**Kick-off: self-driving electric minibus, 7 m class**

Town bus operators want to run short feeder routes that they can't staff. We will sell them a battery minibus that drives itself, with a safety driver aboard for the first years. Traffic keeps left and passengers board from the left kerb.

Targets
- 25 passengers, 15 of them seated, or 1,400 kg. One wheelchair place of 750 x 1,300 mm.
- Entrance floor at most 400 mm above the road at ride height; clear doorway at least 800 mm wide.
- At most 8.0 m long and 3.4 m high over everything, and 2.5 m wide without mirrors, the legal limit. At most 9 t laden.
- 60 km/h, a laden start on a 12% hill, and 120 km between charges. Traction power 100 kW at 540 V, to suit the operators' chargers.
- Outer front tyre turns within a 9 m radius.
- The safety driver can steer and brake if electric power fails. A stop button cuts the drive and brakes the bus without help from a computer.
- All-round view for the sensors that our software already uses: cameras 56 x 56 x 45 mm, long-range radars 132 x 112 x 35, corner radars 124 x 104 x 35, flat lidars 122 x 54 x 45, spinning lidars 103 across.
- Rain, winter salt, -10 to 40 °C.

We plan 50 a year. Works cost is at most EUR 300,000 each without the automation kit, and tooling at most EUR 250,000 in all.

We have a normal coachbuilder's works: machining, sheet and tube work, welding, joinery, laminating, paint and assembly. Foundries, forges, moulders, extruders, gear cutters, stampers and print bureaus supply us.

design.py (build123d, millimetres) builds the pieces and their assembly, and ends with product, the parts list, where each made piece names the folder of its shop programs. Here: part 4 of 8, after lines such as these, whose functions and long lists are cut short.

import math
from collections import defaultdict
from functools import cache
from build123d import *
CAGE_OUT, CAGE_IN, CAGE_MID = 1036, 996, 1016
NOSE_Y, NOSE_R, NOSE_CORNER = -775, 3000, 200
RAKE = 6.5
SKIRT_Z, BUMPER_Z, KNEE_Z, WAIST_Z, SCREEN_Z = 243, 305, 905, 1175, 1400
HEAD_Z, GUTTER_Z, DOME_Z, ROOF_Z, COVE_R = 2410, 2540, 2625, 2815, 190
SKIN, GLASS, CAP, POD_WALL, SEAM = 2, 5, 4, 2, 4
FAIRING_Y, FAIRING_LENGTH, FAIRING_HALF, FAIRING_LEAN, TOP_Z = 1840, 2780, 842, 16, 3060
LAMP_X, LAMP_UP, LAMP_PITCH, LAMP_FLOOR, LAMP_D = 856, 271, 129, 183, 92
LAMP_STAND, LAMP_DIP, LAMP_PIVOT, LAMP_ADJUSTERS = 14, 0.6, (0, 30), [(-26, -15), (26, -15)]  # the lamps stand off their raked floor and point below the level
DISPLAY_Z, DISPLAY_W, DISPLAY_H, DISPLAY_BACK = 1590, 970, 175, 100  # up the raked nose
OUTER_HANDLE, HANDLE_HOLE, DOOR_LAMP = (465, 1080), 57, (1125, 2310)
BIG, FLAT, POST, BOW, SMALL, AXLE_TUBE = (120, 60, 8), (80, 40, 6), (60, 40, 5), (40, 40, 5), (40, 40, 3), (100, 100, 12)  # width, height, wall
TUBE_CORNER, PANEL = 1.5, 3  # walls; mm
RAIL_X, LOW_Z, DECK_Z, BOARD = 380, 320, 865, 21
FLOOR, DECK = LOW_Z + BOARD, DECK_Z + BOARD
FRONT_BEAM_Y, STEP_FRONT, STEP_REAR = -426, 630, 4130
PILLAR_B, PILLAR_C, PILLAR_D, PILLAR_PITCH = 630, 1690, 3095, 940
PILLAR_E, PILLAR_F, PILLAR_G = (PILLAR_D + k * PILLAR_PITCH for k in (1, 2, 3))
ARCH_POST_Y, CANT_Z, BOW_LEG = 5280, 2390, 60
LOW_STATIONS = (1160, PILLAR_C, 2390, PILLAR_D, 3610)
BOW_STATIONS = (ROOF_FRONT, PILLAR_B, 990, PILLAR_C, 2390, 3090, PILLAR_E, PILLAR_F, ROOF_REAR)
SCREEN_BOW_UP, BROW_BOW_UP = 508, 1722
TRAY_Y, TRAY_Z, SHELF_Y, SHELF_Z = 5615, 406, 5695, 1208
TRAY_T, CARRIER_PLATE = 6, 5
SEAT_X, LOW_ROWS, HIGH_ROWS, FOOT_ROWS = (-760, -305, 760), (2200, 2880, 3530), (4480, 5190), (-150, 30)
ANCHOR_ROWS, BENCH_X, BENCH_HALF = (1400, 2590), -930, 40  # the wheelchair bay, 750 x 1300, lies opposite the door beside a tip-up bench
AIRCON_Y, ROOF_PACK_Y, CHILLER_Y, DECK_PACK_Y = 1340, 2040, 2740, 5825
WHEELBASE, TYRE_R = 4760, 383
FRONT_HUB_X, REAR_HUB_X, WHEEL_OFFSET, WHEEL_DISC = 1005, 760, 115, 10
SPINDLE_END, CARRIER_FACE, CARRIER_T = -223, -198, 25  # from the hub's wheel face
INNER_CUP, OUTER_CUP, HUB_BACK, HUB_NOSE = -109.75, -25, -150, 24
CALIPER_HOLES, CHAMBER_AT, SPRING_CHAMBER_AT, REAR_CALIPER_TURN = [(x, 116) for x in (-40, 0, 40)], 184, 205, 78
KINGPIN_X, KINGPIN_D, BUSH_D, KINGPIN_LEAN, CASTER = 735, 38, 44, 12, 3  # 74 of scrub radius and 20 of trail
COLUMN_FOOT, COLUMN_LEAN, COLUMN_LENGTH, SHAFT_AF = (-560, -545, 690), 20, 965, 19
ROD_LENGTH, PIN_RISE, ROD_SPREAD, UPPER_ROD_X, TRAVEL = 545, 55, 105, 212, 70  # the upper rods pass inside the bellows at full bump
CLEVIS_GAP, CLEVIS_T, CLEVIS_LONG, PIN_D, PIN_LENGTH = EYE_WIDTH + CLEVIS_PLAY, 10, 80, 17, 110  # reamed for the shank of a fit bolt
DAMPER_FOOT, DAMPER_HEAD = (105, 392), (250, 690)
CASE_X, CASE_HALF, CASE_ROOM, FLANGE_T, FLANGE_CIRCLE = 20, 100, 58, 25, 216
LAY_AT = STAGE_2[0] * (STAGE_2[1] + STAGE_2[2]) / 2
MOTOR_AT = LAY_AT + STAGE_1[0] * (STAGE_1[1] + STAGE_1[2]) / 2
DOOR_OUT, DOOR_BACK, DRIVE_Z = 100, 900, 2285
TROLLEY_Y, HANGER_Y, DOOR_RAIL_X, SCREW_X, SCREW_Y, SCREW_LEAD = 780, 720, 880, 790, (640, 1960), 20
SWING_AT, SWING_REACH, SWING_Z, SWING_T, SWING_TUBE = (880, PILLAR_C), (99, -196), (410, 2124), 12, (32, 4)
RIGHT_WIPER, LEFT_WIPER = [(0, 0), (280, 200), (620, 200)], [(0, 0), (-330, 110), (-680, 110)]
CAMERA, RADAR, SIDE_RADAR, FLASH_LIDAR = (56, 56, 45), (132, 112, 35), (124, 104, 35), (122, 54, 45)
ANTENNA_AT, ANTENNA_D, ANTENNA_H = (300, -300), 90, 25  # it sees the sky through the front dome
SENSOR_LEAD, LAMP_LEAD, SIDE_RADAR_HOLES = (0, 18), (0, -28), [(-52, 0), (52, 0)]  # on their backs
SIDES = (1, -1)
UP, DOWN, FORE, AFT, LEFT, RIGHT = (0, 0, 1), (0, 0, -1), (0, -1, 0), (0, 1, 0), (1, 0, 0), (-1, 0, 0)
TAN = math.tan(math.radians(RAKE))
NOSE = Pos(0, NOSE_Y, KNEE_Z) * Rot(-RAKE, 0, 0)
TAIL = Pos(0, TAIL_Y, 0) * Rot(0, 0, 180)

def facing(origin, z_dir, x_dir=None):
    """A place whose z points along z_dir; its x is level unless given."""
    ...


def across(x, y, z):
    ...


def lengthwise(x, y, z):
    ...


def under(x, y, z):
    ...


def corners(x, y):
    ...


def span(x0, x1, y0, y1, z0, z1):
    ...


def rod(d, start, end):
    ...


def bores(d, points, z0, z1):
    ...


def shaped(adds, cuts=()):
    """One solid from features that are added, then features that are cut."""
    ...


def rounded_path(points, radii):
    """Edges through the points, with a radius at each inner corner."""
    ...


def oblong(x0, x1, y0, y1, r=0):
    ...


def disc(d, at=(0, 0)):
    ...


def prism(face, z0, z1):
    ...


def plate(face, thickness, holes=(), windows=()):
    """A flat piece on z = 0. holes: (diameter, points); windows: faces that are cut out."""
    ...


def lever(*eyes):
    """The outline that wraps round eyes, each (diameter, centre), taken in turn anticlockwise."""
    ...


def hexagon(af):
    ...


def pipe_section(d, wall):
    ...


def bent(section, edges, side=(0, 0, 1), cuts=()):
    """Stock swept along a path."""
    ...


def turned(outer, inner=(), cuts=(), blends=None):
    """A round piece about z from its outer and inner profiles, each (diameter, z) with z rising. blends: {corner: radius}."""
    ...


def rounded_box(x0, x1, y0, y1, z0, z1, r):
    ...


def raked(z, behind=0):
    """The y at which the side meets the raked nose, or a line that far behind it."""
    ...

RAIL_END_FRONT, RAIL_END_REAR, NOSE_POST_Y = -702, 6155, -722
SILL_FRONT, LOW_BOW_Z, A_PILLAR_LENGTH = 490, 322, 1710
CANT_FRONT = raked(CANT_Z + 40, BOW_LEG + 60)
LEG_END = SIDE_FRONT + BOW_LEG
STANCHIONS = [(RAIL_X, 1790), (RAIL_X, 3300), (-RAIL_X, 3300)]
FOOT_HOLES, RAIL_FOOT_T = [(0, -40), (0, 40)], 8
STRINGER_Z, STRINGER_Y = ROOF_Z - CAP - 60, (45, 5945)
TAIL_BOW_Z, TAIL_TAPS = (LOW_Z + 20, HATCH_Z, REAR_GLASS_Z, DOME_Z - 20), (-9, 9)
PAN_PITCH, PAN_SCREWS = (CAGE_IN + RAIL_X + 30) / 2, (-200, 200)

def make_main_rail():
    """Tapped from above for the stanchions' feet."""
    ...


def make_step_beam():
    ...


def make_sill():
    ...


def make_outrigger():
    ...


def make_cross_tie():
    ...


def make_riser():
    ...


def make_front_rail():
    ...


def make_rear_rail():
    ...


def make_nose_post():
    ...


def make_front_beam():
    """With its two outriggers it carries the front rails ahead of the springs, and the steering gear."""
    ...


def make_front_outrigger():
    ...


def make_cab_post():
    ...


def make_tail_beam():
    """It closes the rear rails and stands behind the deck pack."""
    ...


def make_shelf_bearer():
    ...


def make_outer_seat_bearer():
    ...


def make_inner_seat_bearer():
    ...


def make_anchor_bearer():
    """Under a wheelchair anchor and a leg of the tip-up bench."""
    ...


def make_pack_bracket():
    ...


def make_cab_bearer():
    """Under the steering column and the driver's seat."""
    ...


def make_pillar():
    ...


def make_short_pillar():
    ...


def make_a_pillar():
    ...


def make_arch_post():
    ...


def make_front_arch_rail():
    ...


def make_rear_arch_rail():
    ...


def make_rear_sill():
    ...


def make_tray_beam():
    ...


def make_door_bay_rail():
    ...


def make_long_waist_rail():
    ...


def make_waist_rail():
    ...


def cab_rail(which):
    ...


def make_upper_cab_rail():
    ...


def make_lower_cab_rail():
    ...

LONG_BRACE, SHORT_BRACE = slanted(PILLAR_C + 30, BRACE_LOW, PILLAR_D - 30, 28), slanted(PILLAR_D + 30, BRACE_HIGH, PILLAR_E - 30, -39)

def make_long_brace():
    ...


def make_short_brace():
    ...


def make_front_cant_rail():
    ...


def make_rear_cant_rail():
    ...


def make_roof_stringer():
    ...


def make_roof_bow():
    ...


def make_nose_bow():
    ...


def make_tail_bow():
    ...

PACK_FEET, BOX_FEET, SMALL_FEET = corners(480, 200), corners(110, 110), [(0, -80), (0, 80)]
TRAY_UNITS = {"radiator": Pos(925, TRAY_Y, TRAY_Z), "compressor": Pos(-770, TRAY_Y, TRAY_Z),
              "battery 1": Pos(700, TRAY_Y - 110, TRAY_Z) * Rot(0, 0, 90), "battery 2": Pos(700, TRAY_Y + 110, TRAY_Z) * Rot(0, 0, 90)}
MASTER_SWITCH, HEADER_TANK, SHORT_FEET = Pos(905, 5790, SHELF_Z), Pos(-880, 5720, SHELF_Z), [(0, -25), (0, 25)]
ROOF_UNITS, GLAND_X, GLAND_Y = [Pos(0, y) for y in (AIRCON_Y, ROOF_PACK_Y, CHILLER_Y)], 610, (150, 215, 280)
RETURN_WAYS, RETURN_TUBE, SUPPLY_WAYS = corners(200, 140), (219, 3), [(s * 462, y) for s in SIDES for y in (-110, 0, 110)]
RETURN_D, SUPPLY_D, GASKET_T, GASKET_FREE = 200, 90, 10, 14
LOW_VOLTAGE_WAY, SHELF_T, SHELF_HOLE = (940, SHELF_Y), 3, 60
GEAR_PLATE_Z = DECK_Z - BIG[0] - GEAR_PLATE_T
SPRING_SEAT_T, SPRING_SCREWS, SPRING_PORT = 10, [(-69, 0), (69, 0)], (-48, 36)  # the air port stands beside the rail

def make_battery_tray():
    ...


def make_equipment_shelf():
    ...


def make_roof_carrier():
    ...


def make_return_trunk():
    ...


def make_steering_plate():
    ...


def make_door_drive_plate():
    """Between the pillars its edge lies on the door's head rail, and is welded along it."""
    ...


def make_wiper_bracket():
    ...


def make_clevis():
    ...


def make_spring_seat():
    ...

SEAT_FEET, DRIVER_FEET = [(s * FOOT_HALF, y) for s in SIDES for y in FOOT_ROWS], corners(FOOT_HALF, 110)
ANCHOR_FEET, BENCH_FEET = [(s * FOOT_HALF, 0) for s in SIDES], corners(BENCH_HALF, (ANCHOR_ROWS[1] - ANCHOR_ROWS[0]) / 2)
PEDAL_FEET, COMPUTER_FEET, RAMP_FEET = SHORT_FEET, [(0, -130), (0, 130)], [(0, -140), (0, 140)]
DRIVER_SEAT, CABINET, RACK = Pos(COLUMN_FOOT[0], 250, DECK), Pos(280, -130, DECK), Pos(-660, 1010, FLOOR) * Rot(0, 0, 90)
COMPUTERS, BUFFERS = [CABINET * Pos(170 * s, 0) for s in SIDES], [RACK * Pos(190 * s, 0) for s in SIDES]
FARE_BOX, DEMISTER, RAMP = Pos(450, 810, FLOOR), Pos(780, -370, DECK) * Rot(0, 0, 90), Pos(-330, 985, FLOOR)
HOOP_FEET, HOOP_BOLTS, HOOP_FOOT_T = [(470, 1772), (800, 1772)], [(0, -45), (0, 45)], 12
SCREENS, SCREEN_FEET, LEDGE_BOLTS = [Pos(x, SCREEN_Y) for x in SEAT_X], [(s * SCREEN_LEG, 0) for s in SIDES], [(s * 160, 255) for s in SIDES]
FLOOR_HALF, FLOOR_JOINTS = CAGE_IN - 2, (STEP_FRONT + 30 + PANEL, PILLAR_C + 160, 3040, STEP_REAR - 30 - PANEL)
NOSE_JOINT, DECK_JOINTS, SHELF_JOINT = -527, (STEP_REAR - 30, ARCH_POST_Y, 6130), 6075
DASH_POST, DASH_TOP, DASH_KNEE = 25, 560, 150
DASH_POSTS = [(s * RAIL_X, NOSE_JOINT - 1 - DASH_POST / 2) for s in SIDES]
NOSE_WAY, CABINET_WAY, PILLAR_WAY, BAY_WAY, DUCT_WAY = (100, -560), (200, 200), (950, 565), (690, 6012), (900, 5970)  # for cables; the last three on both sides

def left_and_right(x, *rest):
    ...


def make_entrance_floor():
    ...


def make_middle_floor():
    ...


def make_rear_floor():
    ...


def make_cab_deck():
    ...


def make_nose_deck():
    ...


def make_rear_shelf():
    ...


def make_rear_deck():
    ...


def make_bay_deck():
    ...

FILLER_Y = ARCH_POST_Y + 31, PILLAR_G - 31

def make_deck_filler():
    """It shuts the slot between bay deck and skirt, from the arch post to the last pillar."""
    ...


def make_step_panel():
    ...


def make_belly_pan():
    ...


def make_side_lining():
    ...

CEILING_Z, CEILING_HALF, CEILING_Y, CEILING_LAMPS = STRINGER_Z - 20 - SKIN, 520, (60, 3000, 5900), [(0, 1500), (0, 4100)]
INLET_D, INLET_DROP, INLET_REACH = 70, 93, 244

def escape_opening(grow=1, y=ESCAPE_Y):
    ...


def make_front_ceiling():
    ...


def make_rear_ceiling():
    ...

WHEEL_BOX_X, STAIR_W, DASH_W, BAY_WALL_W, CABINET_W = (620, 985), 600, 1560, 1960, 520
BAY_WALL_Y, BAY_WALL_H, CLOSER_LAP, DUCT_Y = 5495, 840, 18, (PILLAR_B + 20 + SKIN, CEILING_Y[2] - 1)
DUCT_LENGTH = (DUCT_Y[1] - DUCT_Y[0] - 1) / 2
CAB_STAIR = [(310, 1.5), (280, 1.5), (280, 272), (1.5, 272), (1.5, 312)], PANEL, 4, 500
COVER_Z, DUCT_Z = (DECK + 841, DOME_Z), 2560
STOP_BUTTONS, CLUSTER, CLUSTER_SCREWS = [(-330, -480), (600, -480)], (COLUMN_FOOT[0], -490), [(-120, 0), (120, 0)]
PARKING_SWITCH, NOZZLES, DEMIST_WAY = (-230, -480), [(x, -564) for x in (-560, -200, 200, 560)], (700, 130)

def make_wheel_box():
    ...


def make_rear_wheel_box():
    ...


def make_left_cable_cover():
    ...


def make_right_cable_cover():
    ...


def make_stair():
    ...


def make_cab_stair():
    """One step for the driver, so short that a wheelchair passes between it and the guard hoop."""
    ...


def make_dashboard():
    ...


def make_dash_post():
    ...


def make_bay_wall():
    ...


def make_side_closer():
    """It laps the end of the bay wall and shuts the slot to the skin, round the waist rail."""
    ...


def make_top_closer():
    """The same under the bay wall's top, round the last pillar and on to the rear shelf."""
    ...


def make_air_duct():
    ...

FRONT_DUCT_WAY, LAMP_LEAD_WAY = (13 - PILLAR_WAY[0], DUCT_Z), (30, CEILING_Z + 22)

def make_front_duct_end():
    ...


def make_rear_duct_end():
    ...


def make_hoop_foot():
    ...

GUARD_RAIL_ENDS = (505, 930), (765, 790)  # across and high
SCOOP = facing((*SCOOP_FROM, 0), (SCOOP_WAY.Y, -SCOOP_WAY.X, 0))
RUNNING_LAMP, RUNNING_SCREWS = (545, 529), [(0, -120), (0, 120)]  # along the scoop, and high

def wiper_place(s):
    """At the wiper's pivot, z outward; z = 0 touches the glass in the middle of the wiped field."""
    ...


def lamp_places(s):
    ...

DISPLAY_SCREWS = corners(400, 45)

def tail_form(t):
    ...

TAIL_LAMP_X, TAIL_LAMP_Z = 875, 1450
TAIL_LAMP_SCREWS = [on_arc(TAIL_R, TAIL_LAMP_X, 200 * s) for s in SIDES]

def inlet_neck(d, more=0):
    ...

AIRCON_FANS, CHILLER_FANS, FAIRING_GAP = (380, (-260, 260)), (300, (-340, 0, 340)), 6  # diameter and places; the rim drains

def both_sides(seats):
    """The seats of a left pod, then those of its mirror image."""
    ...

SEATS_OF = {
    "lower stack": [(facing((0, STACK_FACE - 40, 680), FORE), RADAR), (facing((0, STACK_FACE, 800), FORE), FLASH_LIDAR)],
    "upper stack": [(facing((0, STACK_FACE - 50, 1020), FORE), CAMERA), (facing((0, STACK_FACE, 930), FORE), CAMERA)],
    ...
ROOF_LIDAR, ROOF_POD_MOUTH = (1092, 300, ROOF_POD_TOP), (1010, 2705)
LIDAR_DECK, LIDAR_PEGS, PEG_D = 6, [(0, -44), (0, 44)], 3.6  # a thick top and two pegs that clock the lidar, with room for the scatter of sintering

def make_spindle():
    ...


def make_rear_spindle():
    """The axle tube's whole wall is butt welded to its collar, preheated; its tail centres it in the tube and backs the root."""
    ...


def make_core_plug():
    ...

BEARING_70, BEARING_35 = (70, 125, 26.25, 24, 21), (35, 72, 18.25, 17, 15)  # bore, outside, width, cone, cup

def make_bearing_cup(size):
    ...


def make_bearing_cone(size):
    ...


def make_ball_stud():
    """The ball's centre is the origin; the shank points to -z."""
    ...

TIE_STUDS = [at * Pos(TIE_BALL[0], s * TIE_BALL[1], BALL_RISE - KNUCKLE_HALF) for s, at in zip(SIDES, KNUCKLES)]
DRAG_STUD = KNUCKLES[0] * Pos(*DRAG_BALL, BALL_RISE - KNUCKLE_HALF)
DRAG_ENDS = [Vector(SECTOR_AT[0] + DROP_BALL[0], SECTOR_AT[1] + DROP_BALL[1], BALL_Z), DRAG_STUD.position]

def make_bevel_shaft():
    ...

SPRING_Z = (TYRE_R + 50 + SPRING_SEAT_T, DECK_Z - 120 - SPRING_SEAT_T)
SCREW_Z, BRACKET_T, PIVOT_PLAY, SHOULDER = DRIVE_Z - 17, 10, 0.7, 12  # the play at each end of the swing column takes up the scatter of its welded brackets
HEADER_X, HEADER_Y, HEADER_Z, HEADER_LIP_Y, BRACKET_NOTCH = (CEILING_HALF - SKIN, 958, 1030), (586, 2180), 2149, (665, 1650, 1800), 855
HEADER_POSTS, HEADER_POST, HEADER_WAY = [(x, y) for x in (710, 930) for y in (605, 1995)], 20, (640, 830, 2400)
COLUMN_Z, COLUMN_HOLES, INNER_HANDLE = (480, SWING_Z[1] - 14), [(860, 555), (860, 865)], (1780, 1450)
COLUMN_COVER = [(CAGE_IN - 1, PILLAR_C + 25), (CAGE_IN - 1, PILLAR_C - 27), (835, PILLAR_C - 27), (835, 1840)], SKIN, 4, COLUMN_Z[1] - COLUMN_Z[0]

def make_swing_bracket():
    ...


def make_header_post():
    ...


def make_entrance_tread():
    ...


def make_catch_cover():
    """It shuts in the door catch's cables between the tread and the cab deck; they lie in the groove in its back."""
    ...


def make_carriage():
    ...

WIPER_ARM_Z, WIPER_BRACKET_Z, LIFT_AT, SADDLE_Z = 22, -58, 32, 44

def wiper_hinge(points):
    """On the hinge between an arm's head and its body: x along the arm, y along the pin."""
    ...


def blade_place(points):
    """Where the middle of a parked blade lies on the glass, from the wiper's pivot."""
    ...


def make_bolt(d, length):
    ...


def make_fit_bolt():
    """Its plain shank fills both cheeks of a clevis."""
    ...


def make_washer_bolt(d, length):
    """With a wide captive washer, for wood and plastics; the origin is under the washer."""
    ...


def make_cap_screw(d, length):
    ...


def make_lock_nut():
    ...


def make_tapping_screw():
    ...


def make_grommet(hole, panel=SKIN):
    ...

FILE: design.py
def make_nozzle():
    return turned([(39, -30), (39.8, -SKIN - 4), (41, -SKIN), (39.8, -SKIN), (39.8, 0), (48, 0), (46, 3)], [(37, -30), (37, 3)])


def make_standoff():
    return plate(hexagon(5.5), 15, [(3, [(0, 0)])])


def unit(size, feet, d, extras=(), cuts=()):
    """A cased unit standing on z = 0, with tapped feet."""
    w, length, h = size
    body = prism(oblong(-w / 2, w / 2, -length / 2, length / 2, 14), 0, h)
    return shaped([body, *extras], [*bores(d, feet, 0, 2.5 * d), *cuts])


def sockets(points, z, way, d=34):
    return [rod(d, (*p, z), Vector(*p, z) + Vector(way) * 22) for p in points]


PACK_POLES, ROOF_UNIT_POLE, POLE_UP = GLAND_Y[1:], GLAND_Y[1], 120


def make_battery_pack():
    """The service plug on its back breaks the 540 V string; the deck pack's stands just inside the service hatch."""
    plug = rounded_box(-300, -200, 300, 350, POLE_UP - 35, POLE_UP + 35, 8)
    lid = [span(x - 40, x + 40, -270, 270, 226, 232) for x in range(-400, 401, 160)]
    return unit((1060, 630, 230), PACK_FEET, 12, [*sockets([(530, y) for y in PACK_POLES], POLE_UP, LEFT), plug], lid)


def cooler(size, fans, cuts=()):
    """A roof unit whose guarded fans blow out through collars that reach up to the fairing."""
    (d, places), h, top = fans, size[2], TOP_Z - ROOF_Z - CAP - 1
    collars = [Pos(x, 0) * prism(pipe_section(d + 20, 10), h, top) for x in places]
    guards = [Pos(x, 0) * (prism(disc(d + 10), top - 4, top) & span(-d, d, y - 2, y + 2, 0, top)) for x in places for y in range(30 - d // 2, d // 2, 40)]
    wells = [Pos(x, 0) * prism(pipe_section(d, d / 3), h - 40, h) for x in places]
    return unit(size, PACK_FEET, 12, sockets([(530, ROOF_UNIT_POLE)], POLE_UP, LEFT) + collars + guards, wells + list(cuts))


AIRCON_SIZE, AIRCON_BOSS = (1060, 640, 210), 30


def aircon_base():
    return oblong(-AIRCON_SIZE[0] / 2, AIRCON_SIZE[0] / 2, -AIRCON_SIZE[1] / 2, AIRCON_SIZE[1] / 2, 14)


def make_air_conditioner():
    """It stands on four bosses, which set the squeeze of its gasket; its intakes and outlets lie over the roof's openings."""
    ways = bores(RETURN_D, RETURN_WAYS, 0, 50) + bores(SUPPLY_D, SUPPLY_WAYS, 0, 50)
    return cooler(AIRCON_SIZE, AIRCON_FANS, [plate(aircon_base(), GASKET_T, [(AIRCON_BOSS, PACK_FEET)]), *ways])


def make_aircon_gasket():
    """Free. Bonded to the roof, it stands round every opening and bolt."""
    return plate(aircon_base(), GASKET_FREE, [(AIRCON_BOSS + 2, PACK_FEET), (RETURN_D, RETURN_WAYS), (SUPPLY_D, SUPPLY_WAYS)])


def make_battery_chiller():
    return cooler((1060, 480, 160), CHILLER_FANS)


PHASES, OUTLETS = (-170, -130, -90), [56 * (k - 3) for k in range(7)]


def make_inverter():
    return unit((420, 280, 190), BOX_FEET, 8, sockets([(x, 140) for x in PHASES], POLE_UP, AFT) + sockets([(210, y) for y in (-40, 40)], POLE_UP, LEFT))


def make_distribution_box():
    return unit((440, 280, 260), BOX_FEET, 8, sockets([(-220, y) for y in (-40, 40)], POLE_UP, RIGHT) + sockets([(220, 0)], POLE_UP, LEFT) + sockets([(x, 140) for x in OUTLETS], POLE_UP, AFT))


def make_converter():
    fins = [span(x - 6, x + 6, -150, 150, 142, 160) for x in range(-144, 145, 24)]
    return unit((360, 280, 160), BOX_FEET, 8, sockets([(-180, 0)], POLE_UP, RIGHT) + sockets([(180, y) for y in (-18, 18)], POLE_UP, LEFT), fins)


def make_buffer_converter():
    return unit((150, 300, 160), SMALL_FEET, 8, cuts=[span(x - 4, x + 4, -160, 160, 140, 160) for x in range(-48, 49, 16)])


def make_body_module():
    return unit((120, 220, 36), SMALL_FEET, 8)


def make_charge_inlet():
    return unit((120, 220, 130), SMALL_FEET, 8, [inlet_neck(INLET_D)], [inlet_neck(INLET_D - 10, 1) & span(-50, 50, -INLET_REACH - 1, 40 - INLET_REACH, 0, 150)])


def make_valve_block():
    return unit((120, 220, 60), SMALL_FEET, 8, bores(44, corners(28, 40), 60, 100))


def make_parking_valve():
    return unit((90, 220, 60), SMALL_FEET, 8, bores(44, [(0, 0)], 60, 100))


def make_protection_valve():
    return unit((80, 220, 90), SMALL_FEET, 8, bores(36, [(0, y) for y in (-75, -25, 25, 75)], 90, 110))


def make_door_regulator():
    return unit((50, 80, 85), SHORT_FEET, 8, bores(34, [(0, 0)], 85, 120))


SWITCH_STUDS = [(50, 25), (-50, 25)]


def make_master_switch():
    return unit((150, 90, 70), SHORT_FEET, 8, [*bores(26, SWITCH_STUDS, 70, 90), rod(40, (0, 45, 35), (0, 62, 35)), rounded_box(-26, 26, 56, 78, 29, 41, 3)])


def make_header_tank():
    """Its filler leans toward the service hatch."""
    neck = Pos(0, 70, 270) * Rot(-40, 0, 0)
    return unit((150, 220, 300), SMALL_FEET, 8, [neck * turned([(44, 0), (44, 80), (62, 80), (62, 100)])])


def make_ramp():
    """Folded, in its holder."""
    return unit((70, 610, 820), RAMP_FEET, 8, cuts=[span(-2, 2, -340, 340, 120, 830), span(-40, 40, -60, 60, 740, 775)])


def make_roof_hatch():
    """About the roof's face; its collar reaches down to the ceiling."""
    lid = prism(escape_opening(30, 0), 0, 30)
    return shaped([lid.fillet(20, lid.edges().group_by(Axis.Z)[-1]), prism(escape_opening(0, 0), CEILING_Z - ROOF_Z + SKIN, 0)], [prism(escape_opening(-4, 0), -100, 20)])


def make_window_hammer():
    return shaped([span(-18, 18, -90, 90, 0, 6), rod(22, (0, -80, 16), (0, 70, 16)), rod(18, (-38, 70, 18), (38, 70, 18))])


def make_steering_pump():
    return unit((170, 260, 150), SMALL_FEET, 8)


def make_demister():
    spigot = (DEMISTER.position.X - DEMIST_WAY[0], DEMIST_WAY[1])
    return unit((200, 300, 200), SMALL_FEET, 8, [rod(60, (-120, *spigot), (-90, *spigot))], [rod(140, (80, 0, 100), (110, 0, 100))])


def make_fare_box():
    return unit((240, 260, 850), SMALL_FEET, 8, cuts=[span(-70, 70, -20, 90, 810, 860), span(90, 130, -60, 60, 560, 620)])


def make_ceiling_lamp():
    return shaped([rounded_box(-40, 40, -900, 900, -20, 24, 18)], [span(-50, 50, -950, 950, -30, 0)])


def make_radiator():
    return unit((100, 440, 360), SMALL_FEET, 8, cuts=[rod(300, (-60, 0, 190), (-30, 0, 190)), *[span(42, 60, -190, 190, z, z + 12) for z in range(40, 330, 24)]])


def make_compressor():
    return unit((300, 420, 40), BOX_FEET, 8, [rod(200, (0, -200, 135), (0, 60, 135)), rounded_box(-90, 90, 50, 200, 30, 300, 20), rod(90, (105, -120, 30), (105, -120, 290))])


POSTS, BATTERY_H = [(45, 95), (45, -95)], 205  # plus, minus


def make_service_battery():
    return unit((170, 260, BATTERY_H), SMALL_FEET, 8, bores(18, POSTS, BATTERY_H - 5, BATTERY_H + 20))


def make_terminal_cover():
    """About the foot of a battery's post."""
    return turned([(38, 0), (38, 30), (26, 42)], [(18, 0), (18, 42)])


def make_terminal_fuse():
    return shaped([make_terminal_cover(), prism(oblong(-70, -12, -18, 18, 5), 0, 30)])


def make_air_tank():
    shell = rod(250, (0, -200, 145), (0, 200, 145))
    return unit((120, 220, 40), SMALL_FEET, 8, [shell.fillet(70, shell.edges().filter_by(GeomType.CIRCLE))])


def make_computer():
    return unit((200, 440, 330), COMPUTER_FEET, 8, cuts=[span(-80, 80, 210, 230, z, z + 10) for z in range(180, 310, 20)])


def make_seat():
    back = Pos(0, 170, 420) * Rot(-8, 0, 0) * rounded_box(-208, 208, -30, 0, 0, 600, 14)
    grip = Pos(0, 170, 420) * Rot(-8, 0, 0) * rounded_box(-90, 90, -60, 30, 530, 565, 16)
    middle = sum(FOOT_ROWS) / 2
    base = [prism(oblong(-100, 100, middle - 120, middle + 120, 14), 0, 28), span(-25, 25, middle - 50, middle + 50, 10, 390)]
    return shaped([*base, rounded_box(-210, 210, -230, 180, 380, 450, 30), back], [grip, *bores(10, SEAT_FEET, 0, 25)])


def make_tip_up_bench():
    """Its back is toward -x; both cushions are folded up."""
    end = BENCH_FEET[0][1]
    legs = [span(-56, x, s * end - 20, s * end + 20, 0, h) for s in SIDES for x, h in ((56, 30), (0, 800))]
    pads = [rounded_box(x0, x1, s * 270 - 225, s * 270 + 225, z0, z1, 14) for s in SIDES for x0, x1, z0, z1 in ((-50, -5, 560, 830), (-14, 56, 400, 780))]
    return shaped([*legs, *[rod(40, (-28, -end, z), (-28, end, z)) for z in (430, 760)], *pads], bores(10, BENCH_FEET, 0, 25))


def make_wheelchair_anchor():
    """The belts' hooks go into its keyhole."""
    keyhole = [rod(22, (0, 22, 3), (0, 22, 11)), span(-5, 5, -25, 22, 3, 11)]
    return turned([(110, 0), (110, 2), (86, 10)], cuts=keyhole + bores(10, ANCHOR_FEET, 0, 10))


def make_driver_seat():
    back = Pos(0, 200, 430) * Rot(-10, 0, 0)
    return unit((200, 280, 22), DRIVER_FEET, 10, [rounded_box(-150, 150, -160, 160, 20, 350, 20), rounded_box(-240, 240, -250, 220, 340, 450, 40),
                                              back * rounded_box(-235, 235, -70, 20, 0, 580, 40), back * rounded_box(-120, 120, -60, 10, 530, 660, 30)])


def make_pedal():
    return unit((70, 90, 30), PEDAL_FEET, 8, [Pos(0, 40, 24) * Rot(-50, 0, 0) * rounded_box(-32, 32, -110, 0, -6, 6, 4)])


def make_foot_valve():
    return unit((90, 100, 50), PEDAL_FEET, 8, [Pos(0, 44, 44) * Rot(-50, 0, 0) * rounded_box(-40, 40, -110, 0, -6, 6, 4)])


def make_instrument_panel():
    return shaped([rounded_box(-170, 170, -50, 40, -20, 110, 18)], [span(-200, 200, -100, 100, -30, 0), span(-145, 145, 34, 50, 15, 90), *bores(6, CLUSTER_SCREWS, 0, 13)])


def make_stop_button():
    return turned([(22, -45), (22, 0), (30, 0), (30, 14), (40, 16), (40, 26), (30, 32)])


def make_parking_switch():
    return turned([(22, -45), (22, 0), (30, 0), (30, 6), (16, 8), (16, 22), (34, 26), (34, 36)])


def make_door_button():
    return turned([(48, 0), (48, 5), (44, 8), (32, 8), (30, 6)])


def make_corner_reflector():
    return shaped([rounded_box(-7, 7, -26, 26, -6, 3, 2.5)], [rod(2 * NOSE_CORNER, (0, -30, -NOSE_CORNER), (0, 30, -NOSE_CORNER))])


def make_side_display():
    return shaped([span(-300, 300, -80, 80, -40, 0)], [span(-280, 280, -60, 60, -3, 0)])


def make_button_nut():
    return turned([(29, 0), (29, 8)], [(22, 0), (22, 8)])


def make_rail_foot():
    flange = prism(lever((30, FOOT_HOLES[0]), (50, (0, 0)), (30, FOOT_HOLES[1]), (50, (0, 0))), 0, RAIL_FOOT_T)
    return shaped([flange, rod(44, (0, 0, 0), (0, 0, 60))], [rod(32.1, (0, 0, RAIL_FOOT_T), (0, 0, 70)), *bores(9, FOOT_HOLES, 0, RAIL_FOOT_T)])


def sensor_holes(size):
    return [(0, 0), *SIDE_RADAR_HOLES * (size == SIDE_RADAR)]


def make_sensor(size):
    w, h, d = size
    lens = [turned([(34, 0), (40, 1.1)])] if w == h else []
    return shaped([prism(oblong(-w / 2, w / 2, -h / 2, h / 2, 3), 1 - d, 1)], [*lens, *bores(6, sensor_holes(size), 1 - d, 11 - d)])


def make_spinning_lidar():
    return turned([(103, 0), (103, 20), (99, 21), (99, 56), (103, 57), (103, 67), (94, 72)], cuts=bores(6, [(0, 0)], 0, 12) + bores(4.1, LIDAR_PEGS, 0, 6))


def make_satellite_antenna():
    return turned([(ANTENNA_D - 10, -ANTENNA_H), (ANTENNA_D, 5 - ANTENNA_H), (ANTENNA_D, 0)])


def make_round_lamp():
    bezel = turned([(LAMP_D - 10, 0), (LAMP_D, 14), (LAMP_D, 36), (LAMP_D - 6, 40)], [(0, 0), (0, 14), (40, 16), (LAMP_D - 16, 34), (LAMP_D - 14, 40)])
    return shaped([bezel, Pos(0, 0, 18) * Solid.make_sphere(22) & span(-30, 30, -30, 30, 10, 50)])


LAMP_AIM = Pos(0, 0, LAMP_STAND) * Rot(RAKE + LAMP_DIP, 0, 0)


def make_lamp_cradle():
    """The lamp stands on a ball stud and two self-locking adjusters, whose ends are turned from the cab."""
    ends = [Pos(*p) * prism(hexagon(5), -CAP - 14, -CAP - 4) for p in LAMP_ADJUSTERS]
    body = [plate(disc(80), 4, [(10, [LAMP_LEAD])]), *bores(16, [(0, 0)], 0, 10), *bores(8, [LAMP_PIVOT], 0, 25), *bores(6, LAMP_ADJUSTERS, -CAP - 4, 25), *ends]
    return shaped(body, [LAMP_AIM * rod(120, (0, 0, 0), (0, 0, 30)), *bores(6, [(0, 0)], 0, 10)])


RUNNING_LEDS = [(0, 38 * (k - 2.5)) for k in range(6)]


def make_running_lamp():
    return shaped([plate(lever((38, (0, -112)), (38, (0, 112))), 12, [(25, RUNNING_LEDS)])], bores(28, RUNNING_LEDS, 0, 2) + bores(6, RUNNING_SCREWS, 0, 10))


def make_running_lamp_lens():
    return turned([(28, 0), (28, 2), (25, 2), (25, 12), (17, 16)])


def make_side_marker():
    return shaped([rounded_box(-50, 50, -28, 28, -20, 24, 18)], [span(-60, 60, -40, 40, -30, 0)])


def make_door_lamp():
    return shaped([rounded_box(-160, 160, -20, 20, -20, 28, 12)], [span(-170, 170, -30, 30, -30, 0)])


def make_reflector():
    return shaped([rounded_box(-42, 42, -18, 18, -10, 10, 8)], [span(-60, 60, -40, 40, -30, 0)])


def make_tail_lamp():
    return shaped([rounded_box(TAIL_LAMP_X - 60, TAIL_LAMP_X + 60, 0, 110, -260, 260, 24)], [Pos(0, 0, -TAIL_LAMP_Z) * tail_form(0), *[at * rod(6, (0, 0, -1), (0, 0, 11)) for at in TAIL_LAMP_SCREWS]])


def make_destination_display():
    return shaped([span(-DISPLAY_W / 2, DISPLAY_W / 2, -DISPLAY_H / 2, DISPLAY_H / 2 - 10, 0, 45)], bores(6, DISPLAY_SCREWS, 0, 12))


MIRROR_PINCH = facing((0, 36, -28), AFT)


def make_mirror_head():
    """About the top of its clamp, the glass toward +y."""
    shell = rounded_box(-100, 100, -55, 75, -345, 0, 52)
    return shaped([shell], [span(-110, 110, 36, 90, -360, 10), rod(22, (0, 0, -40), (0, 0, 5)), MIRROR_PINCH * rod(6, (0, 0, -27), (0, 0, 0))])


def make_kerb_mirror():
    stalk = rounded_path([(0, 0, 0), (-130, -20, 0), (-235, -25, -70)], 60)
    dish = facing((-240, -25, -78), (-0.1, -0.7, 0.7)) * turned([(170, -14), (170, -6), (120, 12), (40, 22)])
    return shaped([rod(36, (0, 0, -14), (0, 0, 14)), bent(disc(12), stalk), dish], [rod(22, (0, 0, -20), (0, 0, 20))])


# ======== Assembly ========
COPY, BODY, SETS = {}, {}, defaultdict(list)


def put(name, piece, places, on="frame", tag=None):
    """Copies of a piece, noted with their bodies; a tag names some of them for the joins and the order."""
    places = places if isinstance(places, list) else [places]
    bodies = [on] if isinstance(on, str) else on
    copies = [place * piece for place in places]
    for k, copy in enumerate(copies):
        label = f"{name}-{len(SETS[name]) + 1}"
        COPY[label], BODY[label] = copy, bodies[k * len(bodies) // len(copies)]
        for key in {name, tag or name}:
            SETS[key].append(label)
    return copies


def named(*keys):
    return [label for key in keys for label in ([key] if key in COPY else SETS[key])]


@cache
def box_of(label):
    return COPY[label].bounding_box(optimal=False)


def meeting(first, second, how, gap=0):
    """A join wherever a copy of the first kinds lies against a copy of the second on the same body."""
    joins = {}
    for a in named(*first):
        for b in named(*second):
            shared = sorted(min(p, q) - max(u, v) for p, q, u, v in zip(box_of(a).max, box_of(b).max, box_of(a).min, box_of(b).min))
            if a != b and BODY[a] == BODY[b] and (b, a) not in joins and shared[0] > -0.1 - gap and shared[1] > 5 and COPY[a].distance_to(COPY[b]) < 0.06 + gap:
                joins[a, b] = [a, b, how]
    return list(joins.values())


def each(places, *more):
    return [place * extra for place in places for extra in more]


def on_points(points, z, flip=False):
    return [under(*p, z) if flip else Pos(*p, z) for p in points]


def feet(places, points, through=BOARD):
    """Places of the bolts that draw units onto a board or sheet."""
    return each(places, *on_points(points, -through, True))


def sides(thickness, out=CAGE_OUT):
    """Places of a flat piece on the left and on the right side."""
    return [across(out, 0, 0), across(-out - thickness, 0, 0)]


def side_tubes(y, z):
    return [lengthwise(s * CAGE_MID, y, z) for s in SIDES]


def side_posts(z, *stations):
    return [Pos(s * CAGE_MID, y, z) for y in stations for s in SIDES]


def from_rails(stations):
    """Places of tubes that lead outward from both rails, under a floor; stations: (y, the floor's underside)."""
    return [facing((s * (RAIL_X + 30), y, z - 20), (s, 0, 0)) for y, z in stations for s in SIDES]


def outward(s, y, z, x=CAGE_OUT + SKIN):
    return facing((s * x, y, z), (s, 0, 0))


def from_behind(posts, wall=CAP):
    """Places of the screws that go through a wall into a pod's posts."""
    return [at * under(0, 0, -wall) for at, _ in posts]


def clevis_at(pin, way):
    """A clevis whose pin lies along x at that point; way leads from its base to the pin."""
    return Location(Plane(Vector(pin) - Vector(way) * PIN_RISE, (1, 0, 0), Vector(1, 0, 0).cross(Vector(way)))) * Pos(0, 0, -CLEVIS_LONG / 2)


def xyz(place, *local):
    return [round(v, 4) for v in (place * Pos(*local)).position]


def axis_of(place):
    return [round(v, 6) for v in place.z_axis.direction]


AXLES = {"front": Location(), "rear": Pos(0, WHEELBASE) * Rot(0, 0, 180)}
CORNERS = [(end, s) for end in AXLES for s in SIDES]
CORNER_NAMES = [f"{end} {'left' if s > 0 else 'right'}" for end, s in CORNERS]
AXLE_BODIES, WHEEL_BODIES = [f"{end} axle" for end in AXLES], [f"{c} wheel" for c in CORNER_NAMES]
CARRIERS = ["left knuckle", "right knuckle", "rear axle", "rear axle"]
HUBS = [facing((s * (FRONT_HUB_X if end == "front" else REAR_HUB_X), AXLES[end].position.Y, TYRE_R), (s, 0, 0)) for end, s in CORNERS]
WHEELS = HUBS[:2] + each(HUBS[2:], Location(), under(0, 0, 2 * WHEEL_DISC))
WHEELS_ON = WHEEL_BODIES[:2] + [b for b in WHEEL_BODIES[2:] for _ in range(2)]
CALIPERS = [hub * Rot(0, 0, s * (-CASTER if end == "front" else REAR_CALIPER_TURN)) for hub, (end, s) in zip(HUBS, CORNERS)]
CASE = across(CASE_X, WHEELBASE, TYRE_R)
CASE_SIDES = [CASE, CASE * Rot(180, 0, 0)]
MOTOR = CASE * Pos(MOTOR_AT, 0, -CASE_HALF)
WIPERS = [wiper_place(s) for s in SIDES]
WIPER_BODIES = ["left wiper", "right wiper"]
BLADES = [at * blade_place(arm) for at, arm in zip(WIPERS, (LEFT_WIPER, RIGHT_WIPER))]
WIPER_HINGES = [at * Pos(0, 0, WIPER_ARM_Z) * wiper_hinge(arm) for at, arm in zip(WIPERS, (LEFT_WIPER, RIGHT_WIPER))]
WIPER_ARMS = [f"{wiper} arm" for wiper in WIPER_BODIES]
LAMPS = [at for s in SIDES for at in lamp_places(s)]
RUNNING_LAMPS = [at for at, _ in both_sides([(SCOOP * Pos(*RUNNING_LAMP), None)])]
SENSORS = [*SEATS_OF["lower stack"], *SEATS_OF["upper stack"], *SEATS_OF["brow centre"], *SEATS_OF["brow cap"], *SEATS_OF["tail"],
           *[seat for key in ("brow wing", "corner", "roof", "rear side") for seat in both_sides(SEATS_OF[key])]]
ROOF_LIDARS = [Pos(s * ROOF_LIDAR[0], *ROOF_LIDAR[1:]) for s in SIDES]
SENSOR_SCREWS = [at * under(*p, -size[2] - 3) for at, size in SENSORS for p in (SIDE_RADAR_HOLES if size == SIDE_RADAR and at.position.Y > WHEELBASE else [(0, 0)])]
TAIL_LAMPS = [TAIL * Pos(0, 0, TAIL_LAMP_Z) * Rot(0, a, 0) for a in (0, 180)]
PANS = [Pos(PAN_PITCH * k, 0, LOW_Z - 80 - PANEL) for k in (-1, 0, 1)]
FAIRINGS = [Pos(0, FAIRING_Y, ROOF_Z - SKIN) * Rot(0, 0, a) for a in (0, 180)]
RAIL_FEET = [Pos(*p, FLOOR) for p in STANCHIONS] + [under(*p, CEILING_Z) for p in STANCHIONS]
SWING_ARMS = [Pos(*SWING_AT, z) for z in SWING_Z]
SCREW_ENDS = [Pos(SCREW_X, y, SCREW_Z) for y in SCREW_Y]
BOARD_AT = CABINET * Pos(0, 0, 419 - 15 - 1.6)
BATTERIES = [TRAY_UNITS["battery 1"], TRAY_UNITS["battery 2"], *BUFFERS]
BATTERY_POSTS = each(BATTERIES, *on_points(POSTS, BATTERY_H))
HANDLES = [outward(1, *OUTER_HANDLE), facing((COLUMN_COVER[0][2][0] - SKIN / 2, *INNER_HANDLE), RIGHT)]
HUB_WASHERS = each(HUBS, Pos(0, 0, OUTER_CUP + BEARING_70[2]))


def pin_point(corner, x, y, z):
    """A point of the suspension at that corner; y leads toward the middle of the bus."""
    end, s = corner
    return (s * x, AXLES[end].position.Y + (y if end == "front" else -y), z)


def inward(corner, sign=1):
    return (0, sign if corner[0] == "front" else -sign, 0)


PINS = {"lower axle": (RAIL_X, 0, TYRE_R - ROD_SPREAD), "lower frame": (RAIL_X, ROD_LENGTH, TYRE_R - ROD_SPREAD),
        "upper axle": (UPPER_ROD_X, 0, TYRE_R + ROD_SPREAD), "upper frame": (RAIL_X, ROD_LENGTH, TYRE_R + ROD_SPREAD),
        "damper axle": (RAIL_X, -DAMPER_FOOT[0], DAMPER_FOOT[1]), "damper frame": (RAIL_X, -DAMPER_HEAD[0], DAMPER_HEAD[1])}


def pins(kind):
    return [pin_point(c, *PINS[kind]) for c in CORNERS]


def pin_places(kinds, offset):
    """At a clevis's cheek, z outward: offset 1 on the outer cheek, -1 on the inner."""
    return [facing(Vector(p) + Vector(offset * c[1] * (CLEVIS_GAP / 2 + CLEVIS_T), 0, 0), (offset * c[1], 0, 0))
            for k, c in enumerate(CORNERS) for p in [pins(kind)[k] for kind in kinds]]


def rod_places(kind):
    return [Location(Plane(p, (c[1], 0, 0), Vector(c[1], 0, 0).cross(Vector(inward(c))))) for c, p in zip(CORNERS, pins(kind))]


def damper_places(kind):
    return [facing(p, Vector(top) - Vector(foot), LEFT) for p, foot, top in zip(pins(kind), pins("damper axle"), pins("damper frame"))]


def corner_bodies(what):
    return [f"{c} {what}" for c in CORNER_NAMES]


LINKS = [f"{end} link" for end in AXLES]
LINK_ARMS = [facing(p, (inward(c)[1], 0, 0), inward(c)) for c, p in zip(CORNERS, pins("lower axle"))]
SPRINGS = [Pos(pin_point(c, RAIL_X, 0, SPRING_Z[0])) * Rot(0, 0, 90 - 90 * c[1]) for c in CORNERS]
AIR_ELBOWS = [facing(xyz(at, *SPRING_PORT, SPRING_Z[1] + SPRING_SEAT_T - SPRING_Z[0]), UP, inward(c)) for at, c in zip(SPRINGS, CORNERS)]
PISTONS = each(SPRINGS, Rot(0, 0, 90))
AXLE_PINS, FRAME_PINS = ("lower axle", "upper axle", "damper axle"), ("lower frame", "upper frame", "damper frame")

if __name__ == "__main__":
    cross_stations = [(y, LOW_Z - 40) for y in LOW_STATIONS] + [(y, DECK_Z - 40) for y in (STEP_FRONT, STEP_REAR, ARCH_POST_Y, PILLAR_G)]
    seat_stations = [(row + y, z) for rows, z in ((HIGH_ROWS, DECK_Z), (LOW_ROWS[1:], LOW_Z)) for row in rows for y in FOOT_ROWS]
    single_stations, anchor_stations = [(LOW_ROWS[0] + y, LOW_Z) for y in FOOT_ROWS], [(y, LOW_Z) for y in ANCHOR_ROWS]
    m10_anchor, m12_long, under_bearer = make_bolt(10, 80), make_bolt(12, 35), BOARD + BOW[1]
    clevis, m8, m12, m6, m10, m5 = make_clevis(), make_washer_bolt(8, 35), make_bolt(12, 25), make_washer_bolt(6, 14), make_cap_screw(10, 30), make_cap_screw(5, 12)
    m8_short, m14, m16, nut16, tapper = make_bolt(8, 16), make_bolt(14, 40), make_fit_bolt(), make_lock_nut(), make_tapping_screw()
    cup, cone, seat, ball_stud, m6_long = make_bearing_cup(BEARING_70), make_bearing_cone(BEARING_70), make_seat(), make_ball_stud(), make_cap_screw(6, 16)
    spring_seat, carriage, bevel, grommet, wide_grommet = make_spring_seat(), make_carriage(), make_bevel_shaft(), make_grommet(20), make_grommet(110)
    m5_long, m6_short, m6_plate, m10_seat = make_cap_screw(5, 16), make_cap_screw(6, 12), make_cap_screw(6, 20), make_cap_screw(10, 25)
    hoop_foot, screen_feet = make_hoop_foot(), each(SCREENS, *on_points(SCREEN_FEET, FLOOR))
    hub_cups = [Pos(0, 0, OUTER_CUP), under(0, 0, INNER_CUP)]
    case_cups = each(CASE_SIDES, under(0, 0, CASE_ROOM + BEARING_70[2]))
    lay_cups = each(CASE_SIDES, under(LAY_AT, 0, CASE_ROOM + BEARING_35[2]))
    tie_studs, drag_studs = TIE_STUDS, [under(*DRAG_ENDS[0]), DRAG_STUD]
    rail_start, rail_end = (Vector(x, HOOP_FEET[0][1] - PANEL / 2, z) for x, z in GUARD_RAIL_ENDS)
    assembly = Compound(children=[
        # underframe
        *put("Main rail", make_main_rail(), [lengthwise(s * RAIL_X, STEP_FRONT + 30, LOW_Z - 60) for s in SIDES]),  # Main rail
        *put("Step beam", make_step_beam(), [across(-CAGE_IN, y, LOW_Z - 60) for y in (STEP_FRONT, STEP_REAR)]),  # Step beam
        *put("Cross tie", make_cross_tie(), [across(30 - RAIL_X, y, z) for y, z in cross_stations]),  # Cross tie
        *put("Outrigger", make_outrigger(), [across(x, y, z) for y, z in cross_stations for x in (RAIL_X + 30, -CAGE_IN)]),  # Outrigger
        *put("Sill", make_sill(), side_tubes(SILL_FRONT, LOW_Z - 40)),  # Sill
        *put("Riser", make_riser(), [Pos(s * RAIL_X, y, LOW_Z) for y in (STEP_FRONT, STEP_REAR) for s in SIDES]),  # Riser
        *put("Front rail", make_front_rail(), [lengthwise(s * RAIL_X, RAIL_END_FRONT, DECK_Z - 60) for s in SIDES]),  # Front rail
        *put("Rear rail", make_rear_rail(), [lengthwise(s * RAIL_X, STEP_REAR - 30, DECK_Z - 60) for s in SIDES]),  # Rear rail
        *put("Nose post", make_nose_post(), [Pos(s * RAIL_X, NOSE_POST_Y, LOW_BOW_Z + 20) for s in SIDES]),  # Nose post
        *put("Front beam", make_front_beam(), across(30 - RAIL_X, FRONT_BEAM_Y, DECK_Z - 60)),  # Front beam

        *put("Front outrigger", make_front_outrigger(), [across(x, FRONT_BEAM_Y, DECK_Z - 60) for x in (RAIL_X + 30, -CAGE_IN)]),  # Front outrigger
        *put("Cab bearer", make_cab_bearer(), lengthwise(COLUMN_FOOT[0], FRONT_BEAM_Y + 30, DECK_Z - 20)),  # Cab bearer
        *put("Tail beam", make_tail_beam(), across(-RAIL_X - 30, RAIL_END_REAR + 20, DECK_Z - 40)),  # Tail beam
        *put("Outer seat bearer", make_outer_seat_bearer(), from_rails(seat_stations) + from_rails(single_stations)[::2]),  # Outer seat bearer
        *put("Inner seat bearer", make_inner_seat_bearer(), [across(30 - RAIL_X, y, z - 20) for y, z in seat_stations[:-2] + anchor_stations]),  # Inner seat bearer
        *put("Anchor bearer", make_anchor_bearer(), from_rails(anchor_stations)[1::2]),  # Anchor bearer
        *put("Pack bracket", make_pack_bracket(), from_rails([(DECK_PACK_Y + y, DECK_Z) for _, y in PACK_FEET[:2]])),  # Pack bracket
        *put("Shelf bearer", make_shelf_bearer(), [across(-CAGE_IN, SHELF_Y + 155 * s, SHELF_Z - 23) for s in SIDES]),  # Shelf bearer
        *put("Tray beam", make_tray_beam(), [across(-CAGE_IN, y, LOW_Z + 40) for y in (TRAY_Y - 265, TRAY_Y + 245)]),  # Tray beam
        *put("Battery tray", make_battery_tray(), Pos(0, 0, TRAY_Z - TRAY_T)),  # Battery tray
        *put("Steering plate", make_steering_plate(), Pos(0, 0, GEAR_PLATE_Z)),  # Steering plate
        *put("Clevis", clevis, [clevis_at(pins(kind)[k], DOWN if "damper" in kind else inward(c, -1)) for k, c in enumerate(CORNERS) for kind in FRAME_PINS], tag="frame clevises"),  # Clevis
        *put("Spring seat", spring_seat, each(SPRINGS, Pos(0, 0, SPRING_Z[1] - SPRING_Z[0])), tag="frame seats"),  # Spring seat
        # cage
        *put("Pillar", make_pillar(), side_posts(LOW_Z, PILLAR_B, PILLAR_C, PILLAR_D, PILLAR_E, PILLAR_G)),  # Pillar
        *put("Short pillar", make_short_pillar(), side_posts(KNEE_Z, PILLAR_F)),  # Short pillar
        *put("A pillar", make_a_pillar(), [facing((s * CAGE_MID, raked(KNEE_Z, BOW_LEG + 30), KNEE_Z), axis_of(NOSE), (0, 1, -TAN)) for s in SIDES]),  # A pillar
        *put("Arch post", make_arch_post(), side_posts(LOW_Z, ARCH_POST_Y)),  # Arch post
        *put("Cab post", make_cab_post(), side_posts(LOW_BOW_Z + 20, FRONT_BEAM_Y)),  # Cab post
        *put("Front arch rail", make_front_arch_rail(), side_tubes(LEG_END, KNEE_Z - 30)),  # Front arch rail
        *put("Rear arch rail", make_rear_arch_rail(), side_tubes(PILLAR_E + 30, KNEE_Z - 30)),  # Rear arch rail
        *put("Rear sill", make_rear_sill(), side_tubes(ARCH_POST_Y + 30, LOW_Z + 40)),  # Rear sill
        *put("Door bay rail", make_door_bay_rail(), [lengthwise(-CAGE_MID, PILLAR_B + 30, WAIST_Z), lengthwise(CAGE_MID, PILLAR_B + 30, DRIVE_Z - 30)]),  # Door bay rail
        *put("Long waist rail", make_long_waist_rail(), side_tubes(PILLAR_C + 30, WAIST_Z)),  # Long waist rail
        *put("Waist rail", make_waist_rail(), [at for y in (PILLAR_D, PILLAR_E, PILLAR_F) for at in side_tubes(y + 30, WAIST_Z)]),  # Waist rail
        *put("Upper cab rail", make_upper_cab_rail(), cab_rail("upper")[1]),  # Upper cab rail
        *put("Lower cab rail", make_lower_cab_rail(), cab_rail("lower")[1]),  # Lower cab rail
        *put("Long brace", make_long_brace(), LONG_BRACE[1]),  # Long brace
        *put("Short brace", make_short_brace(), SHORT_BRACE[1]),  # Short brace
        *put("Front cant rail", make_front_cant_rail(), side_tubes(CANT_FRONT, CANT_Z + 40)),  # Front cant rail
        *put("Rear cant rail", make_rear_cant_rail(), side_tubes(PILLAR_C, CANT_Z + 40)),  # Rear cant rail
        *put("Roof bow", make_roof_bow(), [facing((0, y, CANT_Z + 80), FORE) for y in BOW_STATIONS]),  # Roof bow
        *put("Roof stringer", make_roof_stringer(), [lengthwise(s * RAIL_X, STRINGER_Y[0], STRINGER_Z) for s in SIDES]),  # Roof stringer
        *put("Nose bow", make_nose_bow(), [Pos(0, NOSE_Y, z) for z in (LOW_BOW_Z, KNEE_Z - 20)] + [NOSE * Pos(0, 0, z) for z in (SCREEN_BOW_UP, BROW_BOW_UP)]),  # Nose bow
        *put("Tail bow", make_tail_bow(), [TAIL * Pos(0, 0, z) for z in TAIL_BOW_Z]),  # Tail bow
        *put("Roof carrier", make_roof_carrier(), each(ROOF_UNITS, Pos(0, 0, ROOF_Z - CAP - CARRIER_PLATE))),  # Roof carrier
        *put("Equipment shelf", make_equipment_shelf(), Pos(0, 0, SHELF_Z - SHELF_T)),  # Equipment shelf
        *put("Door drive plate", make_door_drive_plate(), Pos(0, 0, DRIVE_Z)),  # Door drive plate
        *put("Header post", make_header_post(), on_points(HEADER_POSTS, HEADER_Z + SKIN / 2)),  # Header post
        *put("Swing bracket", make_swing_bracket(), [SWING_ARMS[0] * Pos(0, 0, -PIVOT_PLAY - BRACKET_T), SWING_ARMS[1] * Pos(0, 0, SWING_T + PIVOT_PLAY)]),  # Swing bracket
        *put("Return trunk", make_return_trunk(), each(ROOF_UNITS[:1], *on_points(RETURN_WAYS, CEILING_Z + SKIN + 1))),  # Return trunk
        *put("Dash post", make_dash_post(), on_points(DASH_POSTS, DECK_Z)),  # Dash post
        *put("Wiper bracket", make_wiper_bracket(), each(WIPERS, Pos(0, 0, WIPER_BRACKET_Z))),  # Wiper bracket
        # floors and linings
        *put("Entrance floor", make_entrance_floor(), Pos(0, 0, LOW_Z)),  # Entrance floor
        *put("Middle floor", make_middle_floor(), Pos(0, 0, LOW_Z)),  # Middle floor
        *put("Rear floor", make_rear_floor(), Pos(0, 0, LOW_Z)),  # Rear floor
        *put("Cab deck", make_cab_deck(), Pos(0, 0, DECK_Z)),  # Cab deck
        *put("Nose deck", make_nose_deck(), Pos(0, 0, DECK_Z)),  # Nose deck
        *put("Rear shelf", make_rear_shelf(), Pos(0, 0, TAIL_BOW_Z[2] + 20)),  # Rear shelf
        *put("Rear deck", make_rear_deck(), Pos(0, 0, DECK_Z)),  # Rear deck
        *put("Bay deck", make_bay_deck(), Pos(0, 0, DECK_Z)),  # Bay deck
        *put("Deck filler", make_deck_filler(), [facing((s * (CAGE_OUT + FLOOR_HALF) / 2, FILLER_Y[1], DECK - BOARD / 2), FORE) for s in SIDES]),  # Deck filler
        *put("Step panel", make_step_panel(), [facing((0, y, 0), FORE) for y in (FLOOR_JOINTS[0], STEP_REAR - 30)]),  # Step panel
        *put("Belly pan", make_belly_pan(), PANS),  # Belly pan
        *put("Screw M6x12", m6_short, each(PANS, *[under(x, y, 0) for x in PAN_SCREWS for y in LOW_STATIONS]), tag="pan screws"),  # Screw M6x12
        *put("Wheel box", make_wheel_box(), [across(x, 0, 0) for x in (WHEEL_BOX_X[0], -WHEEL_BOX_X[1])]),  # Wheel box
        *put("Rear wheel box", make_rear_wheel_box(), [across(x, WHEELBASE, 0) for x in (WHEEL_BOX_X[0], -WHEEL_BOX_X[1])]),  # Rear wheel box
        *put("Cab stair", make_cab_stair(), across(-CAB_STAIR[3] / 2, FLOOR_JOINTS[0], FLOOR)),  # Cab stair
        *put("Stair", make_stair(), facing((STAIR_W - 80, FLOOR_JOINTS[3], FLOOR), RIGHT)),  # Stair
        *put("Entrance tread", make_entrance_tread(), Pos(0, 0, FLOOR)),  # Entrance tread
        *put("Catch cover", make_catch_cover(), Location()),  # Catch cover
        *put("Dashboard", make_dashboard(), across(-DASH_W / 2, 0, DECK)),  # Dashboard
        *put("Screw M6x12", m6_short, on_points(DASH_POSTS, DECK + DASH_TOP + 1) + [facing((x, NOSE_JOINT + 1, DECK + DASH_KNEE), AFT) for x, _ in DASH_POSTS], tag="dash screws"),  # Screw M6x12
        *put("Bay wall", make_bay_wall(), across(-BAY_WALL_W / 2, 0, DECK)),  # Bay wall
        *put("Side closer", make_side_closer(), [facing((0, BAY_WALL_Y - 1, 0), FORE), facing((0, BAY_WALL_Y - 1 - SKIN, 0), AFT)]),  # Side closer
        *put("Top closer", make_top_closer(), each([Pos(0, 0, DECK + BAY_WALL_H - 1)], Pos(0, 0, -SKIN), Rot(0, 180, 0))),  # Top closer
        *put("Bay grommet", wide_grommet, on_points(left_and_right(*DUCT_WAY), COVER_Z[0]), tag="wall grommets"),  # Bay grommet
        *put("Left cable cover", make_left_cable_cover(), Pos(0, 0, COVER_Z[0])),  # Left cable cover
        *put("Right cable cover", make_right_cable_cover(), Pos(0, 0, COVER_Z[1]) * Rot(0, 180, 0)),  # Right cable cover
        *put("Side lining", make_side_lining(), sides(SKIN, CAGE_IN - SKIN)),  # Side lining
        *put("Front ceiling", make_front_ceiling(), Pos(0, 0, CEILING_Z)),  # Front ceiling
        *put("Rear ceiling", make_rear_ceiling(), Pos(0, 0, CEILING_Z)),  # Rear ceiling
        *put("Air duct", make_air_duct(), [facing((0, y + DUCT_LENGTH * (s > 0), 0), (0, -s, 0)) for y in (DUCT_Y[1] - DUCT_LENGTH, DUCT_Y[0]) for s in SIDES]),  # Air duct
        *put("Front duct end", make_front_duct_end(), facing((0, DUCT_Y[0], 0), FORE)),  # Front duct end
        *put("Rear duct end", make_rear_duct_end(), facing((0, DUCT_Y[1] + SKIN, 0), FORE)),  # Rear duct end
        *put("Bay grommet", wide_grommet, facing((FRONT_DUCT_WAY[0], DUCT_Y[0] - SKIN, FRONT_DUCT_WAY[1]), FORE), tag="duct grommets"),  # Bay grommet
        *put("Grommet", grommet, facing((LAMP_LEAD_WAY[0], DUCT_Y[0] - SKIN, LAMP_LEAD_WAY[1]), FORE), tag="duct grommets"),  # Grommet
        *put("Ceiling lamp", make_ceiling_lamp(), on_points(CEILING_LAMPS, CEILING_Z, True)),  # Ceiling lamp
        # wheel ends
        *put("Spindle", make_spindle(), HUBS[:2], CARRIERS[:2]),  # Spindle
        *put("Rear spindle", make_rear_spindle(), HUBS[2:], CARRIERS[2:]),  # Rear spindle
        *put("Core plug", make_core_plug(), each(HUBS[:2], Pos(0, 0, SPINDLE_END)), CARRIERS[:2]),  # Core plug
